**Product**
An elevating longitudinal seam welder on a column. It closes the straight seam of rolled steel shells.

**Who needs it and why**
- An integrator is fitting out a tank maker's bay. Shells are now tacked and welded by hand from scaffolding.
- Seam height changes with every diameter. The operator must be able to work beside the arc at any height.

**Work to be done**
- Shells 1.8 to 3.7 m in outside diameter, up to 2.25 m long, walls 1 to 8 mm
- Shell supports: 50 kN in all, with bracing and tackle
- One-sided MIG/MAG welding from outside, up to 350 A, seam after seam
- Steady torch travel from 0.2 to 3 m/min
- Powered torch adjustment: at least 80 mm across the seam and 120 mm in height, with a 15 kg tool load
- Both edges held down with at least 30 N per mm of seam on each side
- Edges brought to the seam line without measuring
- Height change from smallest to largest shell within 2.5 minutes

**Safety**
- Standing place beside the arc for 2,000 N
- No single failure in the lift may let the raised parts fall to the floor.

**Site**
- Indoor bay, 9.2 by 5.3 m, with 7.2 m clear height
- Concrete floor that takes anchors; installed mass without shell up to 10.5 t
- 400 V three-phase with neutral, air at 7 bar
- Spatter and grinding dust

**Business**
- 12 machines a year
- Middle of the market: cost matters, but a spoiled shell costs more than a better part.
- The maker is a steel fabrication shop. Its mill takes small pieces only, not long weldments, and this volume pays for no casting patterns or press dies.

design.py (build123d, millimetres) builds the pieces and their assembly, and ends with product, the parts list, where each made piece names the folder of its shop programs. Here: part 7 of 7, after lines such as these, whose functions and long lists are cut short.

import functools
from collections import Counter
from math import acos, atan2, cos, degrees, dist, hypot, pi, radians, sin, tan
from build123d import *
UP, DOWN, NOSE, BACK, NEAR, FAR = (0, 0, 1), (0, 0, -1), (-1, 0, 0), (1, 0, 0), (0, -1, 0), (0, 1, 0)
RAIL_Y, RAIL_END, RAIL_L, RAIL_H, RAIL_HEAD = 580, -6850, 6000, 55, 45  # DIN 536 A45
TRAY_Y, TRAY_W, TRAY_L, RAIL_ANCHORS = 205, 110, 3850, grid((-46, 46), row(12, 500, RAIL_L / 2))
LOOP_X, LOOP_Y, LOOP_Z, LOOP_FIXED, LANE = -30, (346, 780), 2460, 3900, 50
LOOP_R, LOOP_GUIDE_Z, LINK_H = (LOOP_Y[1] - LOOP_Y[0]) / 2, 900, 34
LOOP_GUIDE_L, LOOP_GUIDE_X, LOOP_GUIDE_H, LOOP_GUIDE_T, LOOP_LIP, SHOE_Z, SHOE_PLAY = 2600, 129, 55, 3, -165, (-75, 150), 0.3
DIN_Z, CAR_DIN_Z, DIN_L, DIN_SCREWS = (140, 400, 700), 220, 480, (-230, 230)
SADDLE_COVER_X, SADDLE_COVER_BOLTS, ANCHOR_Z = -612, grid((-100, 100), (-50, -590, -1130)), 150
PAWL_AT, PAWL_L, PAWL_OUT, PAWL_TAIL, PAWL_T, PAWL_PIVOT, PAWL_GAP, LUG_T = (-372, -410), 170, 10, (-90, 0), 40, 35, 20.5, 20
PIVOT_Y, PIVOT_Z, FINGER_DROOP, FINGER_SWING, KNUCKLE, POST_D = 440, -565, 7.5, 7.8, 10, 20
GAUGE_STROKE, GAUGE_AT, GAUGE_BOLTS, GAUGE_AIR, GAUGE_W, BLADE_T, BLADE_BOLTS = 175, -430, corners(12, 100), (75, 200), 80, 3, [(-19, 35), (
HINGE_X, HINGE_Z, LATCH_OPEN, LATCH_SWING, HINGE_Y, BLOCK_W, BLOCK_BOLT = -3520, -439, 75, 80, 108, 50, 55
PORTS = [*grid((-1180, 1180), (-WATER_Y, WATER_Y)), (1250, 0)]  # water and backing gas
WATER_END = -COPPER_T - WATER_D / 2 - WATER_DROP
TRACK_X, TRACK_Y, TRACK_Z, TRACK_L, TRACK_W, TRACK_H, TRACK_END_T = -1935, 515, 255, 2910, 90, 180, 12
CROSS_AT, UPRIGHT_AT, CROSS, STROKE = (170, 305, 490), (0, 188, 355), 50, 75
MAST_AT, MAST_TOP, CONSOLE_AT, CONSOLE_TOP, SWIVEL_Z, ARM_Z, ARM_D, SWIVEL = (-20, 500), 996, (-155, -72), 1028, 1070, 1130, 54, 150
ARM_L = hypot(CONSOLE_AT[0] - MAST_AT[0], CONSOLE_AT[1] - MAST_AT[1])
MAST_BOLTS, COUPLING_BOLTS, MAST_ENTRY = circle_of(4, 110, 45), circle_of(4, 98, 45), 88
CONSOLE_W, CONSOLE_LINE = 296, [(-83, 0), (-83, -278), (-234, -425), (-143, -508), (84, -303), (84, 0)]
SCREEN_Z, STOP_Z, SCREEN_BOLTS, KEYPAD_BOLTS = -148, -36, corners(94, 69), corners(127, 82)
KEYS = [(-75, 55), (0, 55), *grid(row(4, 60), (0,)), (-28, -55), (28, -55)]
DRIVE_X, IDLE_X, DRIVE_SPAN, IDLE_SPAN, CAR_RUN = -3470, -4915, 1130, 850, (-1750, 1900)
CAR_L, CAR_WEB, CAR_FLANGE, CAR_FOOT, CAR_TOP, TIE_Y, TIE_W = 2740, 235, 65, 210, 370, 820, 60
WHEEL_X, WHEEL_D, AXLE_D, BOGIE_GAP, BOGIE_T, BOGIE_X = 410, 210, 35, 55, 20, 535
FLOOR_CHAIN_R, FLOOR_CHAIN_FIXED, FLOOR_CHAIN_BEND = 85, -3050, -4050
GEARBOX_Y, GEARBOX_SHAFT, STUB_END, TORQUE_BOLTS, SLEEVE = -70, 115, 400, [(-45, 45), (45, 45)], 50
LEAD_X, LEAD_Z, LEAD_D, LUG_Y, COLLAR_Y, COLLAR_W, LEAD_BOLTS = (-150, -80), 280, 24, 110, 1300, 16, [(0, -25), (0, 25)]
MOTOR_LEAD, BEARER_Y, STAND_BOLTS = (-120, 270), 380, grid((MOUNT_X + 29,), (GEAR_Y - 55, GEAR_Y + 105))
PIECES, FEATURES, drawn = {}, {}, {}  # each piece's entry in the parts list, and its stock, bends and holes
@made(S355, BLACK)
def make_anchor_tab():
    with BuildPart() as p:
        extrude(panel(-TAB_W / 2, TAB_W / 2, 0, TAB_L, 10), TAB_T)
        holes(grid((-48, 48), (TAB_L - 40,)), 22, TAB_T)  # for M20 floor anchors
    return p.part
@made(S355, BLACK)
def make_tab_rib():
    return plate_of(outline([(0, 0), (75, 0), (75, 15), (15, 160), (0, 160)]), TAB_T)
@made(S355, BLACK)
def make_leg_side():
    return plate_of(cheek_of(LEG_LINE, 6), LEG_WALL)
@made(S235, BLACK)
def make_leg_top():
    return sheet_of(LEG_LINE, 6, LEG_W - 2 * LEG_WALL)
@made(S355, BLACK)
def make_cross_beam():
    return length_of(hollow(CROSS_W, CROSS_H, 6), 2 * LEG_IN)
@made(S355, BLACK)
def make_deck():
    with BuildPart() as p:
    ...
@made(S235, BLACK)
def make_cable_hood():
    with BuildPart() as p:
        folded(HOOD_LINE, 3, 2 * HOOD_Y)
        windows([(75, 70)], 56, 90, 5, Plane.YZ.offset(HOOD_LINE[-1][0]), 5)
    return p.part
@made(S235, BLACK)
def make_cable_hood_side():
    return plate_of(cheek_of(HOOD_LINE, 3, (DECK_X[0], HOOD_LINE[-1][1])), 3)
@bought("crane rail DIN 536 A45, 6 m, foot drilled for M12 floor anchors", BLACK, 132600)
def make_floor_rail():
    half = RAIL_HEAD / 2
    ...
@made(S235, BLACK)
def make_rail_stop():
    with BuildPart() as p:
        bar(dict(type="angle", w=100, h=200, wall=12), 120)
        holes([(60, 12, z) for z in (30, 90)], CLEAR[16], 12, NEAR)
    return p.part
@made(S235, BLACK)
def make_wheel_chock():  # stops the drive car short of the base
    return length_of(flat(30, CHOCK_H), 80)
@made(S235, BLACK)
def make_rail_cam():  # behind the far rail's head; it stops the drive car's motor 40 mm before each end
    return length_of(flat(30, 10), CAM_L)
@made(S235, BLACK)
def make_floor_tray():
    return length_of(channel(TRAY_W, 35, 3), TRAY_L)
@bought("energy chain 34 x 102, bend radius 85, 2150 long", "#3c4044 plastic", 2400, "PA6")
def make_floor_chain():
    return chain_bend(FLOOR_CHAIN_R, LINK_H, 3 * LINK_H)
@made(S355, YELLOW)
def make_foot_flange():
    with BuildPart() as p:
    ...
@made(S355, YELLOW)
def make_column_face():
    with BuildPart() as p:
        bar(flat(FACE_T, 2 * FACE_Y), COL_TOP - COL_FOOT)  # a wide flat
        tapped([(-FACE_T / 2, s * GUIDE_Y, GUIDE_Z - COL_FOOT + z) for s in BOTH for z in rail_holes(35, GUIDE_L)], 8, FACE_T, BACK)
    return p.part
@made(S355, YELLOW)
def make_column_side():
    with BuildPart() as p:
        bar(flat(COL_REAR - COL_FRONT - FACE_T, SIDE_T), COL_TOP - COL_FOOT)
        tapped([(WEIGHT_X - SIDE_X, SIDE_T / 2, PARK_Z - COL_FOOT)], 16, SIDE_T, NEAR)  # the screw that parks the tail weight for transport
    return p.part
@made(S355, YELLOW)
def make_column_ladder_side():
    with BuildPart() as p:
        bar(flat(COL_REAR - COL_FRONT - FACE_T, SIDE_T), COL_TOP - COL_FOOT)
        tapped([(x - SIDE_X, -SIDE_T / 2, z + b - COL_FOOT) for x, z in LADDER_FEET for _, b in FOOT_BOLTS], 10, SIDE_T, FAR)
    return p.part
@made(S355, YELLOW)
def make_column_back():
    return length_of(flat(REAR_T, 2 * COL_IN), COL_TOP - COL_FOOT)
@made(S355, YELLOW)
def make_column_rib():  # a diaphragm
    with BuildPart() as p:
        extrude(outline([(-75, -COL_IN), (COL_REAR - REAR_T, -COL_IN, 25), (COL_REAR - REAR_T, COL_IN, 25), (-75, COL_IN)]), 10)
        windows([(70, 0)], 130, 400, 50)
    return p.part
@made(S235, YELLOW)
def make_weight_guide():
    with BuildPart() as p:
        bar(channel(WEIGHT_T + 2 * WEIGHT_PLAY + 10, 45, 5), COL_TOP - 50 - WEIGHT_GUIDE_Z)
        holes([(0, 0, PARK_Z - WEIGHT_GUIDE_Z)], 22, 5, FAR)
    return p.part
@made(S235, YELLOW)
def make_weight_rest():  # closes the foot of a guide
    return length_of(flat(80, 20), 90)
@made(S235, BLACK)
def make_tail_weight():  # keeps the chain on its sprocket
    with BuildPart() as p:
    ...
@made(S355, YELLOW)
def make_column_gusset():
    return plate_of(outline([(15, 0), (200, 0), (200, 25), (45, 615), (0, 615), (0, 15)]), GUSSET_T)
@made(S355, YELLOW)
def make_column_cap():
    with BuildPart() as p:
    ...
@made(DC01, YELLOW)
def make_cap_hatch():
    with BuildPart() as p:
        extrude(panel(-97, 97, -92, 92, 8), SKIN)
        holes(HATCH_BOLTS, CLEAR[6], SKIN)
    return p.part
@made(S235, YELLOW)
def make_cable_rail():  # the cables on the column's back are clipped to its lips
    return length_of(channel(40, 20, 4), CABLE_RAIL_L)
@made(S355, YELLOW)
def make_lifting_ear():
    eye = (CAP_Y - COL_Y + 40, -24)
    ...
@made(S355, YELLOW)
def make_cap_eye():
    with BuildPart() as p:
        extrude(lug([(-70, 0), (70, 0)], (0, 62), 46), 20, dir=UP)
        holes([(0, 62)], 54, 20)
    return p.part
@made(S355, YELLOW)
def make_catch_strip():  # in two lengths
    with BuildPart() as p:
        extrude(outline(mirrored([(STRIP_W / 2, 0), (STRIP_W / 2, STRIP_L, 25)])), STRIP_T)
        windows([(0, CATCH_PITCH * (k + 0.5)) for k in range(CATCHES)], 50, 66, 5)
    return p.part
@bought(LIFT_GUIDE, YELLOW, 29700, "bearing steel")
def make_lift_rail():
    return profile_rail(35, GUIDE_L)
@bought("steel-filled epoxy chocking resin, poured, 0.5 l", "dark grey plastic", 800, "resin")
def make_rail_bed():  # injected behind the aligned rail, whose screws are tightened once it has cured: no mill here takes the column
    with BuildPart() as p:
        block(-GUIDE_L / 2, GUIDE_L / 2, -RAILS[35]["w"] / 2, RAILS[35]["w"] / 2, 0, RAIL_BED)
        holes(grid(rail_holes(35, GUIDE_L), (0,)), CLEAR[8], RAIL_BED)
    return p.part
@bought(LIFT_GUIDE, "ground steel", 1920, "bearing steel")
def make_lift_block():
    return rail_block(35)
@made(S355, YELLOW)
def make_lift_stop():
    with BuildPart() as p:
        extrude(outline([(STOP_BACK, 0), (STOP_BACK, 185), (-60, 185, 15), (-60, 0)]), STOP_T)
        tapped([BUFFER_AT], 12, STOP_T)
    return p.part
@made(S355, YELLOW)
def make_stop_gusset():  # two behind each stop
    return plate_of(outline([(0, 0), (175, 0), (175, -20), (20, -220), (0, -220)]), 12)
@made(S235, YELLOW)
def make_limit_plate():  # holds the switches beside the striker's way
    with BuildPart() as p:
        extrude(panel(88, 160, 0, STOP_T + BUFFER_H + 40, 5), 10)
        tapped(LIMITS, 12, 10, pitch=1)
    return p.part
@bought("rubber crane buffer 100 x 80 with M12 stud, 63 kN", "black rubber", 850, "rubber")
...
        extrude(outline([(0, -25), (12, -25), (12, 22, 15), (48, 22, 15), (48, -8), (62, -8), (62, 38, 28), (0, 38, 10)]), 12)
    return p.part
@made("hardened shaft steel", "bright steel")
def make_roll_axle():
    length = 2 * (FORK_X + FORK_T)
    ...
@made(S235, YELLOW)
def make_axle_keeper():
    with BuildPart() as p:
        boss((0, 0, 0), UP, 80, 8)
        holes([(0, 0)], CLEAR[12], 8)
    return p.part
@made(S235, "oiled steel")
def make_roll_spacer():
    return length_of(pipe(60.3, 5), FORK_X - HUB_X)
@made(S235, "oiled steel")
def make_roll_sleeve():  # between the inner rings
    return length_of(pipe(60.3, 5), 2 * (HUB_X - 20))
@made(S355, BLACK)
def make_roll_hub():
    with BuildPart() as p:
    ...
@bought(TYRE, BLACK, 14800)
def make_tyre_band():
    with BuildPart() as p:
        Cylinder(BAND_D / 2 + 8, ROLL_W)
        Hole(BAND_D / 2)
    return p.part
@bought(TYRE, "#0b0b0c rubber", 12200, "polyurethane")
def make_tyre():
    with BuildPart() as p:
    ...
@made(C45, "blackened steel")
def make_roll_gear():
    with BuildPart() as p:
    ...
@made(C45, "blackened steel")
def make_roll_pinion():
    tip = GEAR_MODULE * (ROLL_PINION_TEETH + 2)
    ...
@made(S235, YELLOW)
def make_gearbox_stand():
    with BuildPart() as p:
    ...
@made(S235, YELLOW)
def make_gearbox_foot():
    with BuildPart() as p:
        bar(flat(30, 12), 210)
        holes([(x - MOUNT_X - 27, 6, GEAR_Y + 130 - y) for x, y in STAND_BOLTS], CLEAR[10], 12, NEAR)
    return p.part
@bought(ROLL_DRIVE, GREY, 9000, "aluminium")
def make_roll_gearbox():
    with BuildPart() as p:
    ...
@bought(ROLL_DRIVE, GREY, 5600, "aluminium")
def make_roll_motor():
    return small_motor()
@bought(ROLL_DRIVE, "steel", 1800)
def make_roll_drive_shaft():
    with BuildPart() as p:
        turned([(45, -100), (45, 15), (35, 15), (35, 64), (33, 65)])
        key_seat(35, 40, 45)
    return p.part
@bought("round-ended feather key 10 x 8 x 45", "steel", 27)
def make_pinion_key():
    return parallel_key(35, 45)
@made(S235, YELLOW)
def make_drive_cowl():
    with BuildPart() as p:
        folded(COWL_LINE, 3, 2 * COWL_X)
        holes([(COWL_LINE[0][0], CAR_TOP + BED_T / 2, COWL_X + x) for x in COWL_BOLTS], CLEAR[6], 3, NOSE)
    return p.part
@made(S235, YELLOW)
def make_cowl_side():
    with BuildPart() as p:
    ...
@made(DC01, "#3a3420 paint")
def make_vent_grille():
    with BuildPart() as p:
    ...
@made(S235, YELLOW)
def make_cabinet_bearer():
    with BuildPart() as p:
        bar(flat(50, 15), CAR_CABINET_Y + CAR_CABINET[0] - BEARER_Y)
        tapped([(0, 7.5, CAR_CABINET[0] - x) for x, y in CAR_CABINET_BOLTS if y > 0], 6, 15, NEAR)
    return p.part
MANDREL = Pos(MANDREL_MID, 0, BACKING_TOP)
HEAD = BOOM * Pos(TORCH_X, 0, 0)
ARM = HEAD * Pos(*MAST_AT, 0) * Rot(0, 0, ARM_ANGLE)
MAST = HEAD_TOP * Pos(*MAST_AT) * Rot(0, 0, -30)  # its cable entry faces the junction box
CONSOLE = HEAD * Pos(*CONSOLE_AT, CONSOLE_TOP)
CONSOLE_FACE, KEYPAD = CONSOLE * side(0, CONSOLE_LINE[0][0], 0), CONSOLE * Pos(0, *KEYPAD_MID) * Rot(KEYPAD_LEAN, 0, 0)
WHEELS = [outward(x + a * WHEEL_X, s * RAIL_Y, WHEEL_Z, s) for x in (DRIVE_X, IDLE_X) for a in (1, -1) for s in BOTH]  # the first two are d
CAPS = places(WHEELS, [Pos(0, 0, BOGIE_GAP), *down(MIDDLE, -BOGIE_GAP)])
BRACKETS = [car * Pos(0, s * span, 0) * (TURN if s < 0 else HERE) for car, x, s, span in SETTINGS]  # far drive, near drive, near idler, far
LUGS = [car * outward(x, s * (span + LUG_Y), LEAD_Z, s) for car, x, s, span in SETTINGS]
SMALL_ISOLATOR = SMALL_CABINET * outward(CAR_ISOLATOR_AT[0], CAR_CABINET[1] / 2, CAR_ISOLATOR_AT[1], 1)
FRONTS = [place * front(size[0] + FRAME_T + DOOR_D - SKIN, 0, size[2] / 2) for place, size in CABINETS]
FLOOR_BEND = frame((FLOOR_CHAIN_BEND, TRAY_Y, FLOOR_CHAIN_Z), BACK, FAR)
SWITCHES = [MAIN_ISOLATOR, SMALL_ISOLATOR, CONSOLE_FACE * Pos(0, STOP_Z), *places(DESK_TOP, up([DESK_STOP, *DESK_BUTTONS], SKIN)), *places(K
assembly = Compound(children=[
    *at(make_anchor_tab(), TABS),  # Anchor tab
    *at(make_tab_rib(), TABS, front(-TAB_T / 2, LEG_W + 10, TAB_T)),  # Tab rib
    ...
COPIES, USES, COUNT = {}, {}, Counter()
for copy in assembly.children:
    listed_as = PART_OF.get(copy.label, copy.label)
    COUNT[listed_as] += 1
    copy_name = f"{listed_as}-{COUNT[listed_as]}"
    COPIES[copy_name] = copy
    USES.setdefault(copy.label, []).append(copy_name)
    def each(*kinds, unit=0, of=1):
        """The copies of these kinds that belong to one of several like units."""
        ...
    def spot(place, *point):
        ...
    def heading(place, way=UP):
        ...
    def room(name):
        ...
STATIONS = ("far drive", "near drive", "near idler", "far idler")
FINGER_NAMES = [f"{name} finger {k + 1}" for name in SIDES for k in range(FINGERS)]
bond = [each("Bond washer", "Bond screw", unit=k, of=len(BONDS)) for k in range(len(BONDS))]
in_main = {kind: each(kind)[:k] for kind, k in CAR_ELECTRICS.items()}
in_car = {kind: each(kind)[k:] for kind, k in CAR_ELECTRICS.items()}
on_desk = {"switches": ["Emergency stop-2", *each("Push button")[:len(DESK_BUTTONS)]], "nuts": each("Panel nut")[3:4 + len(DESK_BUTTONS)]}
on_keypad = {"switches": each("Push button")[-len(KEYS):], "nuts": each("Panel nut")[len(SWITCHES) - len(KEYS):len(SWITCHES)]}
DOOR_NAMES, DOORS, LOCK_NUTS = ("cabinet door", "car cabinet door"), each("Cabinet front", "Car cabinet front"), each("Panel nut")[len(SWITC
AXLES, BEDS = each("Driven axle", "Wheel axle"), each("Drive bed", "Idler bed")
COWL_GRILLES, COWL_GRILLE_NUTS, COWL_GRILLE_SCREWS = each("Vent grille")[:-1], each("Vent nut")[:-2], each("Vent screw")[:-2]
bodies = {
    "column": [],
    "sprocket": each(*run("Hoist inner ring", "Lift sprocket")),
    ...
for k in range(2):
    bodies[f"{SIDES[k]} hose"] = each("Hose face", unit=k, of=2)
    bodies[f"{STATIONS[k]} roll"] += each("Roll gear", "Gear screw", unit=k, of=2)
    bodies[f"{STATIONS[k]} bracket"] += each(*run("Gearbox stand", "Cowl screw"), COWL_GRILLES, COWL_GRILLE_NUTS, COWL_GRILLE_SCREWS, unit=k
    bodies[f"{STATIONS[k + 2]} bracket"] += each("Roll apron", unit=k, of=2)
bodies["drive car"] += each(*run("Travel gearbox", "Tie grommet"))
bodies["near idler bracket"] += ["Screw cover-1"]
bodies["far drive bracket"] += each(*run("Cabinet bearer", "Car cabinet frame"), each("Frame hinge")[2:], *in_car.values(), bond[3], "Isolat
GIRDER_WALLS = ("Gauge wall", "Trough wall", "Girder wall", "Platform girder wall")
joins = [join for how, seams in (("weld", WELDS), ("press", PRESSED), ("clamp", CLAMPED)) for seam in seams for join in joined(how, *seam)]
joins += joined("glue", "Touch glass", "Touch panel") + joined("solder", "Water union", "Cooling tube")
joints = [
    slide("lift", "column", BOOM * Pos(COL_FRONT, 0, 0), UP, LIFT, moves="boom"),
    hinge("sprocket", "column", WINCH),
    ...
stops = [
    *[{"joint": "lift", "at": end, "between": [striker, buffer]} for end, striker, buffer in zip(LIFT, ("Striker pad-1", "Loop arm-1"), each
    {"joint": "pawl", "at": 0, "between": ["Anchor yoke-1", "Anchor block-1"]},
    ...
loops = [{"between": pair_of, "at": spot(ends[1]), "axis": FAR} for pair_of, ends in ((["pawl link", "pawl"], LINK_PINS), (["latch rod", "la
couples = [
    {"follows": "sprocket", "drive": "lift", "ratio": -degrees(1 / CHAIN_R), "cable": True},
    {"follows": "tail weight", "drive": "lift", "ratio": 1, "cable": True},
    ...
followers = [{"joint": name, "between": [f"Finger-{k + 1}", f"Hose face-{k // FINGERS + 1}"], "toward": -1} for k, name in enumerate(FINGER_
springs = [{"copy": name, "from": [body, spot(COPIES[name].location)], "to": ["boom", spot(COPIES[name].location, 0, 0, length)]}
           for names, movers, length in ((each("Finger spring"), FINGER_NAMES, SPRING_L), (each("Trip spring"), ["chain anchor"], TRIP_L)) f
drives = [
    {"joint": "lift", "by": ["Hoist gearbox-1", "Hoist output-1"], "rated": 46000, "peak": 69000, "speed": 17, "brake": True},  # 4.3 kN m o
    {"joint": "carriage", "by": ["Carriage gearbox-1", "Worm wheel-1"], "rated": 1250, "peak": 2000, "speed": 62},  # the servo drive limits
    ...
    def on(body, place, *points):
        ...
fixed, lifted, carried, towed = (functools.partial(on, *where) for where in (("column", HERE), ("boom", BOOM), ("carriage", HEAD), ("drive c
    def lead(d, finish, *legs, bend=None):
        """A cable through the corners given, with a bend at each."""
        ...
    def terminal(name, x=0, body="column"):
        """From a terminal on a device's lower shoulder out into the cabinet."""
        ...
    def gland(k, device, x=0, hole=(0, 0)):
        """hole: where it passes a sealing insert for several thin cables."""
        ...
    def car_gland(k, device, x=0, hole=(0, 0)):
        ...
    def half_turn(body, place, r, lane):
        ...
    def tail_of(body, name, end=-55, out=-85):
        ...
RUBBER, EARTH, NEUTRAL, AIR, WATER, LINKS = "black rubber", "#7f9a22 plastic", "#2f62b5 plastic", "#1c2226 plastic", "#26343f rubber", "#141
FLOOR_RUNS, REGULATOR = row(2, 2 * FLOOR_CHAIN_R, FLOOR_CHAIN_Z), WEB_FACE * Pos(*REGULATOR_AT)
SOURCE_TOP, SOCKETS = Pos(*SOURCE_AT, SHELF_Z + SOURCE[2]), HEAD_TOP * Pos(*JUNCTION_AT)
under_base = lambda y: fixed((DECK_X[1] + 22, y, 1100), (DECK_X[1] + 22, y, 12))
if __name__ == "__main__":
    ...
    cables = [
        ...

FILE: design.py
        lead(10, RUBBER, on("carriage", SOCKETS, (14, -30, MAST_ENTRY)), on("carriage", MAST, (0, 90, MAST_ENTRY), (0, 0, MAST_ENTRY)),
             on("console arm", ARM, (0, 0, ARM_Z), (ARM_L, 0, ARM_Z)), on("console", CONSOLE, (0, 0, SCREEN_Z), (0, CONSOLE_LINE[0][0] + 35, SCREEN_Z)), bend=25),
        *[lead(5, RUBBER, on("console", CONSOLE_FACE, (40, SCREEN_Z, -35), (40, SCREEN_Z, -90)), on("console", place, (0, 0, -90), (0, 0, -40))) for place in (SWITCHES[2], *SWITCHES[-len(KEYS):])],
        # roll car; its armoured cable is clipped along the far rail's foot up to the energy chain's fixed end
        lead(16, RUBBER, gland(5, "Terminal row-2", -45), under_base(55),
             fixed((-830, 127, 12), (-900, 127, 75), (-1060, 127, 75), (-1120, RAIL_Y - 72, 9), (FLOOR_CHAIN_FIXED + 130, RAIL_Y - 72, 9), (FLOOR_CHAIN_FIXED + 130, TRAY_Y, FLOOR_RUNS[0])),
             half_turn("floor chain", FLOOR_BEND, FLOOR_CHAIN_R, 0), towed(*[(x, y, FLOOR_RUNS[1]) for x, y in ((360, TRAY_Y), (360, 330), (-60, 330))], (-60, 480, LEAD_Z - 8), (-60, TIE_Y + 100, LEAD_Z - 8)),
             car_gland(3, "Terminal row-3", 45)[::-1]),
        lead(8, RUBBER, terminal("Terminal row-3", 75, "far drive bracket"), on("far drive bracket", SMALL_ISOLATOR, (0, 0, -110), (0, 0, -40))),
        lead(5, RUBBER, car_gland(4, "Car inverter-1", -8, (0, -4)), towed((-47, TIE_Y + 100, LEAD_Z - 3), (-47, 700, LEAD_Z - 3)), tail_of("drive car", each("Car sensor")[0], out=-180)),
        lead(8, RUBBER, on("far drive bracket", SMALL_ISOLATOR, (0, 0, -40), (0, 0, -80)), terminal("Drive breaker-2", 15, "far drive bracket")[::-1]),
        *[lead(8, RUBBER, terminal(a, x, "far drive bracket"), terminal(b, 22, "far drive bracket")[::-1]) for a, b, x in (("Drive breaker-2", "Car inverter-1", 0), ("Drive breaker-2", "Car inverter-2", -15), ("Car inverter-1", "Terminal row-3", 8))],
        lead(10, RUBBER, car_gland(0, "Car inverter-1", -22), towed((-52, TIE_Y + 100, LEAD_Z + 8), (-52, 450, LEAD_Z + 8), (150, 400, 185), (400, 400, 185), (WHEEL_X + 75, 300, 300), (WHEEL_X + 75, GEARBOX_Y + 275, 310))),
        lead(10, RUBBER, car_gland(1, "Car inverter-2", -22), towed((-68, TIE_Y + 100, LEAD_Z + 8), (-68, -TIE_Y - 60, LEAD_Z + 8)),
             on("near drive bracket", BRACKETS[1], (40, MOTOR_LEAD[1], 330), (*MOTOR_LEAD, 330), (*MOTOR_LEAD, 505), (MOTOR_LEAD[0], 348, 505))),
        lead(10, RUBBER, car_gland(2, "Car inverter-2", -8), on("far drive bracket", BRACKETS[0], (*MOTOR_LEAD, 310), (*MOTOR_LEAD, 505), (MOTOR_LEAD[0], 348, 505))),
    ]

    # ------------------------------------------------------------ order of assembly; each entry gives its steps for one of several like units
    GROUPS = {}

    def step(names, way, travel=None):
        """Unless a travel is given, a piece comes from a little further than it is long."""
        def length(name):
            ends = [Vector(way).dot(corner) for member in GROUPS.get(name, [name]) for corner in (room(member).min, room(member).max)]
            return max(ends) - min(ends)
        return {"put": names, "from": way, "travel": travel or round(max(map(length, names))) + 10}

    def put(way, *kinds, singly=False, travel=None):
        """These come in together from that side of the machine."""
        def steps(unit, of):
            names = each(*kinds, unit=unit, of=of)
            return [step(some, way, travel) for some in ([[name] for name in names] if singly else [names])]
        return steps

    def fit(*kinds, way=UP, travel=None, path=None, singly=False):
        """Each copy of the first kind comes in along its own axis, with its share of the other kinds."""
        def steps(unit, of):
            count, ways = len(each(kinds[0])) // of, {}
            for k in range(unit * count, (unit + 1) * count):
                names = each(*kinds, unit=k, of=of * count)
                ways.setdefault((k * singly, *[tuple(heading(COPIES[names[0]].location, move)) for move in path or [way]]), []).extend(names)
            return [{"put": names, "path": moves} if path else step(names, moves[0], travel) for (_, *moves), names in ways.items()]
        return steps

    def poured(kind):
        return lambda unit, of: [{"put": each(kind, unit=unit, of=of), "in_place": "poured"}]

    def led(kind, *moves):
        """It leaves its place by these moves, given along the machine's axes."""
        return lambda unit, of: [{"put": [name], "path": moves} for name in each(kind, unit=unit, of=of)]

    def put_in_channel(kind):
        """In from the open end of a car's beam, then up."""
        return lambda unit, of: [{"put": [name], "path": [(0, 0, -30), (0, 60 if room(name).center().Y > 0 else -60, 0)]} for name in each(kind, unit=unit, of=of)]

    def in_turn(*plan, unit=None, of=None):
        """One entry after the other; a plain name is fitted along its own axis."""
        return lambda u, n: [one for entry in plan for one in (entry if callable(entry) else fit(entry))(*((u, n) if of is None else (unit, of)))]

    def aside(name, way, *plan, count=1, own=False, travel=None, path=None):
        """Built on the bench, then brought in as one; own: the way is that of its first piece."""
        def steps(unit, of):
            for k in range(unit * count, (unit + 1) * count):
                inner, group = in_turn(*plan)(k, of * count), name if of * count == 1 else f"{name} {k + 1}"
                yield {"group": group, "steps": inner}
                GROUPS[f"@{group}"] = [member for one in inner for name_put in one.get("put", []) for member in GROUPS.get(name_put, [name_put])]
                yield {"put": [f"@{group}"], "path": path} if path else step([f"@{group}"], heading(COPIES[inner[0]["put"][0]].location, way) if own else way, travel)
        return steps

    def wired(parts):
        """The devices are pushed onto each rail on the bench."""
        devices = lambda rail: sorted((b for a, b, _ in joins if a == rail), key=lambda name: (COPIES[rail].location.inverse() * COPIES[name].location).position.X)
        rails = [aside(rail.lower(), UP, rail, fit(devices(rail), way=BACK, travel=DIN_L, singly=True), own=True, travel=400) for rail in parts["Din rail"]]
        return in_turn(parts["Gland"], *rails, parts["Din rail screw"])

    def door_hung(k):
        hooked_in = [heading(FRONTS[k], move) for move in ((16, 0, 0), (0, 0, 100))]
        return in_turn(aside("door", None, DOORS, fit("Earth stud", way=DOWN), "Earth stud nut", fit("Door lock", "Lock cam", way=DOWN), LOCK_NUTS, path=hooked_in), fit("Frame hinge", "Door hinge", way=NEAR), unit=k, of=2)

    def slide_built(k):
        return in_turn(fit("Slide body", way=FAR), "Slide base screw", "Slide rail", "Slide rail screw", fit("Slide block", way=BACK, singly=True), fit("Slide table", way=FAR), "Slide block screw",
                       fit("Ball screw", "Ball nut"), "Ball nut screw", aside("slide bearing", UP, "Slide end", fit("Slide outer ring", "Slide inner ring"), count=2, own=True), "Slide end screw",
                       "Screw lock nut", "Motor mount", "Slide coupling", fit("Slide motor", "Slide motor shaft", travel=30), "Slide motor screw",
                       fit("Home sensor", way=DOWN), fit("Home sensor nut", travel=50), "Slide cover", "Slide cover screw", unit=k, of=2)

    def housed(k, way, travel):
        return in_turn(aside("spindle bearing", way, "Spindle housing", fit("Spindle outer ring", "Spindle inner ring", way=DOWN), travel=travel), unit=k, of=2)

    def capped(name, first):
        caps = [each(kind)[first::2] for kind in ("Bearing cap", "Wheel outer ring", "Wheel inner ring")]
        screws = [screw for k in range(first, len(CAPS), 2) for screw in each("Cap screw", unit=k, of=len(CAPS))]
        return in_turn(aside(name, UP, caps[0], fit(*caps[1:], way=DOWN), count=len(WHEELS), own=True), screws)

    BEAMS = each("Car beam")
    order = in_turn(
        put(UP, "Anchor tab"), put(UP, "Leg side"), put(UP, "Leg top"), put(UP, "Tab rib"), put(UP, "Cross beam"), "Deck", put(NOSE, "Cable hood side"), put(NOSE, "Cable hood"),
        put(UP, "Floor rail"), put(UP, "Rail stop", "Wheel chock", "Rail cam"), put(UP, "Floor tray"), put(UP, "Floor chain"),
        aside("column", UP, "Column back", put(NOSE, "Column rib"), put(FAR, "Column side"), put(NEAR, "Column ladder side"), put(NOSE, "Weight guide"), put(NOSE, "Weight rest"), put(NOSE, "Column face"), put(DOWN, "Foot flange"),
              fit("Column gusset", way=BACK), put(NOSE, "Catch strip", singly=True), aside("tail weight", UP, "Tail weight", aside("chain end", UP, "Chain anchor", fit("Anchor nut", way=DOWN))), "Column cap", fit("Lifting ear", way=BACK),
              aside("hoist bracket", UP, "Drive cheek", put(FAR, "Cheek tie"), put(FAR, "Bearing cheek")),
              put(UP, "Cap eye"), put(FAR, "Lift stop", "Loop bracket"), put(FAR, "Stop gusset", "Limit plate", "Loop guide"), put(BACK, "Shelf arm", "Cable rail"), put(BACK, "Cabinet bracket"),
              put(BACK, "Shelf edge-1"), put(BACK, "Shelf rib"), put(BACK, "Shelf"), put(BACK, "Shelf edge-2"), aside("parking screw", FAR, "Parking screw", fit("Parking nut", way=DOWN, travel=40))),
        "Foot bolt", "Lift rail", "Lift rail screw", poured("Rail bed"), put(UP, "Lift block", singly=True), "Lift buffer", fit("Lift sensor", way=DOWN), fit("Lift sensor nut", travel=50, singly=True),
        put(NEAR, "Hoist gearbox", "Hoist motor", "Hoist output"), fit("Hoist screw", travel=45), put(UP, "Lift sprocket"), aside("hoist shaft", FAR, "Hoist shaft", fit("Hoist key", way=BACK)),
        put(FAR, "Hoist outer ring", "Hoist inner ring"), put(FAR, "Bearing lid"), "Lid screw",
        aside("saddle", NOSE, "Saddle back", put(NOSE, "Pawl lug", "Anchor block", "Saddle web"), put(BACK, "Loop arm", "Yoke guide"), put(BACK, "Striker rib"), put(DOWN, "Striker pad"),
              put(NOSE, "Saddle top", "Saddle floor"), put(NOSE, "Saddle side"), put(NOSE, "Saddle front"),
              put(NOSE, "Jack block"),
              aside("trip", None, "Anchor yoke", "Trip spring", put(NOSE, "Pawl link"), "Link pivot-1", each("Link nut")[0], path=[(-60, 0, 0), (0, 0, -70), (-140, 0, 0), (0, 0, -135), (-500, 0, 0)]), "Boom anchor",
              put(NOSE, "Pawl"), led("Pawl pivot", (0, -260, 0), (SADDLE_COVER_X - PAWL_AT[0], 0, 0), (0, -500, 0)), "Pawl pivot nut", "Link pivot-2", each("Link nut")[1],
              "Valve island", "Clamp regulator", "Valve screw", *bond[2], "Board standoff", "Valve board", "Board screw", "Jack screw"),
        "Lift block screw", poured("Block pad"), led("Lift energy chain", (0, 0, LOOP_GUIDE_Z + LOOP_GUIDE_L - LOOP_Z - SHOE_Z[0] + 10), (0, 300, 0)), "Air set", "Gas valve", "Service screw", *bond[1], "Cap hatch", "Hatch screw", "Saddle cover", "Saddle cover screw",
        aside("mandrel", NOSE, "Mandrel floor", put(UP, "Mandrel side"), "Mandrel top", "Mandrel root", put(NOSE, "Nose flange"),
              aside("nose", NOSE, "Mandrel nose", "Nose pin", "Nose lug"), "Nose washer", "Nose bolt", "Draw bolt",
              aside("backing", UP, "Backing bar", "Cooling tube", "Water union", "Backing fitting", "Work terminal"), "Backing insert", "Backing screw"),
        "Mandrel washer", "Mandrel bolt",
        aside("beam", NOSE, "Beam flange", put(NOSE, "Girder floor"), put(UP, "Girder rib", "Girder end"), put(NOSE, *GIRDER_WALLS), put(UP, "Track girder top", "Girder top"), "Eye bolt", fit("Eye nut", path=[(0, 0, 245), (0, 400, 0)]),
              put(DOWN, "Setting bracket"), fit("Gauge cylinder", "Gauge rod", path=[(0, 0, 30), (0, 500, 0)]), "Gauge screw", put(NOSE, "Gauge blade"), fit("Blade screw", singly=True),
              aside("finger bank", DOWN, "Support plate", put(DOWN, "Seat rib"), put(DOWN, "Hose seat", "Knuckle post"), "Bank screw", put(DOWN, "Hose back", "Hose face"), "Stem nut", count=2),
              *[fit(kind, path=[(0, 0, 240), (0, 400, 0)]) for kind in ("Support washer", "Support screw")], put(DOWN, each("Setting nut")[::2]), "Setting stud", fit(each("Setting nut")[1::2], travel=40), put(DOWN, "Finger spring"),
              aside("finger", DOWN, "Finger", put(DOWN, "Finger tip"), put(UP, "Hose shield"), "Tip screw", count=len(FINGER_NAMES)), "Knuckle bar", "Bar stop pin"),
        "Beam bolt", "Beam cover", "Beam cover screw",
        aside("end plate", NOSE, "End plate", put(NOSE, "Ram shelf"), put(UP, "Ram ear"), "Name plate", "Name plate screw"), "End plate screw",
        aside("latch", NOSE, "Latch plate", fit("Latch rib", way=NOSE), "Latch trunnion",
              *[in_turn(aside("hinge", way, "Hinge block", fit("Hinge bush", way=DOWN)), unit=k, of=2) for k, way in enumerate((NEAR, FAR))]),
        *[fit(each("Hinge bolt", unit=k, of=2), path=[(0, 0, 100), (600 * s, 0, 0)]) for k, s in enumerate((-1, 1))], put(NOSE, "Latch cylinder", "Latch rod"), "Ram pivot", "Ram pivot nut",

        aside("pedestal", UP, "Pedestal foot", "Pedestal post", put(UP, "Pedestal rib"), "Pedestal head", count=3), "Pedestal washer", "Pedestal screw",
        put(UP, "Track"), "Track screw", "Track rail", "Track rail screw", put(BACK, "Track block", singly=True), "Limit dog", put(FAR, "Track tray"), "Tray screw", put(UP, "Track chain"),
        put(UP, "Drive plate"), each("Track end screw", unit=1, of=2), fit("Carriage gearbox", "Carriage servo", "Worm wheel", way=NOSE, travel=200), "Worm box screw",
        aside("spindle", NOSE, "Carriage spindle", put(NOSE, "Spindle nut", travel=TRACK_L), housed(0, BACK, 200), fit("Spindle lock nut", travel=140), fit("Spindle key", way=BACK), path=[(-140, 0, 0), (0, -200, 0)]),
        put(NOSE, "Track end", travel=60), each("Track end screw", of=2), housed(1, NOSE, 60), led("Housing screw", (-60, 0, 0), (0, -300, 0), (0, 0, 300)), "Track buffer",
        aside("carriage", NEAR, "Carriage plate", put(FAR, "Carriage rib"), put(DOWN, "Nut fork"), "Carriage top", put(UP, "Carriage arm", "Chain bracket", "Spool stand"), put(UP, "Track sensor"), fit("Track sensor nut", travel=40)),
        "Carriage screw", "Spindle nut screw", put(FAR, "Tow arm"),
        "Wire feeder", "Junction box",
        fit(each("Head screw")[:-len(MAST_BOLTS)], singly=True),
        slide_built(0), aside("knee", NOSE, "Knee side", "Knee front"), each("Table screw", of=2), slide_built(1), "Tool plate", each("Table screw", unit=1, of=2),
        aside("torch holder", NOSE, "Torch holder", put(FAR, "Torch plate"), each("Holder screw", of=2), put(DOWN, "Camera arm"), "Seam camera", "Camera screw"), each("Holder screw", unit=1, of=2),
        fit("Torch", "Torch nozzle"), "Torch set screw",
        aside("mast", UP, "Mast foot", "Mast", "Mast head", fit("Mast rib", way=BACK), "Mast grommet"), fit(each("Head screw")[-len(MAST_BOLTS):], singly=True), put(UP, "Wire spool"), "Spool screw",
        aside("console arm", UP, "Console arm", fit("Arm elbow", "Elbow cap", ["Mast swivel-1", "Console swivel-1"], way=NOSE), "Elbow set screw"), fit(each("Swivel screw", of=2), travel=18, singly=True),
        aside("console", NEAR, "Console side-1", aside("console front", BACK, "Console front", "Console nut"), put(BACK, "Console back"), "Console top", put(BACK, "Console side-2"), "Emergency stop-1",
              fit("Panel nut-3", path=[(0, 0, 45), (0, SCREEN_Z - STOP_Z, 0), (0, 0, -250)]),
              fit("Touch panel", "Touch glass"), aside("keypad", UP, "Keypad", *on_keypad.values(), own=True), "Console screw"),
        fit(each("Swivel screw", unit=1, of=2), travel=18, singly=True),
        aside("ladder", NEAR, "Stile-1", "Rung", put(BACK, "Stile-2"), put(FAR, "Ladder stay"), put(FAR, "Ladder pad"), put(NEAR, each("Cage hoop")[:-1]), "Cage bar", each("Cage hoop")[-1]), "Ladder screw",
        aside("platform", NEAR, "Stringer-2", "Joist", put(NEAR, "Stringer-1"), put(NOSE, "Front outrigger"), put(FAR, "Outrigger", "Sill bearer"), put(UP, "Platform brace"), put(FAR, "Platform pad"), put(DOWN, "Platform strut"),
              put(UP, "Tread plate", "Tread sill", singly=True), "Guard stub", put(UP, "Guard rail-1"), put(UP, "End rail-1"), "Guard post", put(UP, "Knee rail"), put(UP, "End knee rail"), put(UP, "Guard rail-2"), put(UP, "End rail-2")),
        fit("Platform screw", singly=True), "Strut bolt", "Round plug", "Square plug", fit("Water cooler", "Power source", path=[(0, 0, 30), (800, 0, 0)]), "Shelf screw", "Shelf nut",
        aside("cabinet", BACK, "Cabinet floor", "Cabinet shell", "Cabinet roof", "Cabinet frame", in_main["Din rail nut"], "Fan nut", "Cabinet fan", "Fan screw"), in_main["Cabinet screw"], fit(bond[0], path=[(0, 0, 60), (400, 0, 0)], singly=True),
        wired(in_main), "Isolator-1", "Panel nut-1", door_hung(0),
        aside("floor post", UP, "Post foot", "Control post", put(UP, "Pedal hood"), put(UP, "Pedal hood back"), put(UP, "Desk tray"), put(UP, "Desk side"), "Post grommet", put(NEAR, "Foot switch"), fit("Pedal screw", singly=True),
              aside("desk panel", UP, "Desk panel", "Desk nut", *on_desk.values()), "Desk screw"),
        put(UP, "Rail wheel"),
        aside("car frame", UP, BEAMS[::2], fit("Car tie", way=DOWN), fit(BEAMS[1::2], way=FAR), put(DOWN, "Bogie plate"), put(UP, "Wheel guard", "Keeper strip"), "Earth bolt", *[put_in_channel(kind) for kind in ("Earth washer", "Earth nut")], count=2),
        put(BACK, "Torque plate"), put(UP, "Sensor bridge"), put(UP, "Car sensor"), fit("Car sensor nut", travel=40), capped("inner wheel bearing", 1),
        aside("travel drive", BACK, fit("Travel gearbox", "Travel motor", "Travel shaft"), "Short torque tube", "Long torque tube", each("Torque pin", of=2)), "Torque screw",
        aside("axle", UP, AXLES, fit("Wheel key", way=BACK), count=len(WHEELS), own=True), capped("outer wheel bearing", 0), each("Torque pin", unit=1, of=2),
        aside("roll bracket", FAR, BEDS, put(UP, "Roll cheek"), put(UP, "Roll sill"), fit("Cheek rib", way=BACK), fit("Lifting hook", way=BACK), put(DOWN, "Nut lug"), put(DOWN, "Lug gusset", "Gib"), put(DOWN, "Gib lip"), "Gib bolt",
              "Lead nut", "Lead nut screw", count=4, own=True, travel=900), "Tie grommet", "Bed grommet",
        put(UP, "Roll apron", "Screw cover"), put(DOWN, "Cabinet bearer"), put(UP, each("Lead collar")[::3]), fit(each("Lead collar")[1::3], path=[(0, 0, 70), (0, 200, 0)]), "Lead screw",
        *[put(heading(lug_place), collar) for lug_place, collar in zip(LUGS, each("Lead collar")[2::3])],
        *[in_turn(aside("roll", UP, fit("Tyre band", "Tyre"), "Roll hub", "Roll sleeve", fit("Roll outer ring", "Roll inner ring"), *[in_turn("Roll gear", "Gear screw", unit=k, of=2)] * (k < 2), "Roll spacer"), unit=k, of=4) for k in range(4)],
        "Roll axle", "Axle keeper", "Keeper bolt",
        aside("roll drive", BACK, "Gearbox stand", fit("Gearbox foot", way=FAR), fit("Roll gearbox", "Roll motor", "Roll drive shaft", way=DOWN), "Gearbox screw", fit("Pinion key", way=BACK), "Roll pinion",
              "Pinion set screw", count=2, own=True),
        "Gearbox foot screw", aside("cowl", BACK, "Drive cowl", put(DOWN, "Cowl side"), COWL_GRILLE_NUTS, put(UP, COWL_GRILLES), COWL_GRILLE_SCREWS, count=2, own=True), "Cowl screw",
        aside("car cabinet", UP, "Car cabinet floor", "Car cabinet shell", "Car cabinet roof", "Car cabinet frame", in_car["Din rail nut"], each("Vent nut")[-2:], "Vent grille-5", each("Vent screw")[-2:]), in_car["Cabinet screw"], *bond[3],
        wired(in_car), "Isolator-2", "Panel nut-2", door_hung(1),
    )(0, 1)

    def rolled(angle):
        return {f"{name} roll": angle for name in STATIONS}

    product = {
        "name": "Elevating longitudinal seam welder",
        "yearly": 12,
        "pieces": PIECES, "bodies": bodies, "joins": joins, "joints": joints, "stops": stops, "loops": loops, "couples": couples, "followers": followers, "springs": springs, "drives": drives, "cables": cables, "order": order,
        "tools": [{"on": "Torch nozzle-1", "at": spot(HEAD, 0, 0, TORCH_TIP), "payload_kg": 15}],
        "show": [
            {"move": {"lift": -1500, "carriage": -1600, **{f"{name} bracket": IDLE_SPAN - DRIVE_SPAN for name in STATIONS[:2]}}, "seconds": 1.5},  # mandrel and rolls are set for a 2.25 m shell
            {"move": {"drive car": 1800, "idler car": 1800, "console": 20}, "seconds": 1},  # the cars run the shell over it
            {"move": {**rolled(180), "latch": -LATCH_OPEN, "gauge 1": GAUGE_STROKE, "gauge 2": GAUGE_STROKE, "gauge 3": GAUGE_STROKE}, "seconds": 1},  # the seam is turned to the top
            {"move": {"near fingers": FINGER_SWING}, "seconds": 0.3},  # the near edge is clamped against the gauges
            {"move": {"gauge 1": 0, "gauge 2": 0, "gauge 3": 0, "cross slide": 10}, "seconds": 0.3},
            {"move": {"far fingers": FINGER_SWING, "cross slide": 0, "torch slide": -STROKE}, "seconds": 0.5},
            {"move": {"carriage": 700}, "seconds": 2.5, "steady": True},  # the weld
            {"move": {"torch slide": 0, "far fingers": 0, "near fingers": 0, "latch": 0}, "seconds": 0.8},
            {"move": {"drive car": 0, "idler car": 0, "carriage": 0, "console": 0}, "seconds": 1},
            {"move": {"lift": 0}, "seconds": 1},
        ],
        "carries": [{"on": each("Tread plate"), "newtons": 2000}, {"on": each("Tyre"), "newtons": 50000}],
        "spec": {
            "grams": 9200000,
            "volts": 400,
            "flows": [{"of": "water", "bar": 3, "in": spot(MANDREL, *a, WATER_END - 15), "out": spot(MANDREL, *b, WATER_END - 15), "bore": 5} for a, b in ((PORTS[2], PORTS[0]), (PORTS[1], PORTS[3]))],
        },
        "stands": False,
        "mounted": each("Anchor tab", "Floor rail", "Rail stop", "Floor tray", "Post foot"),
    }
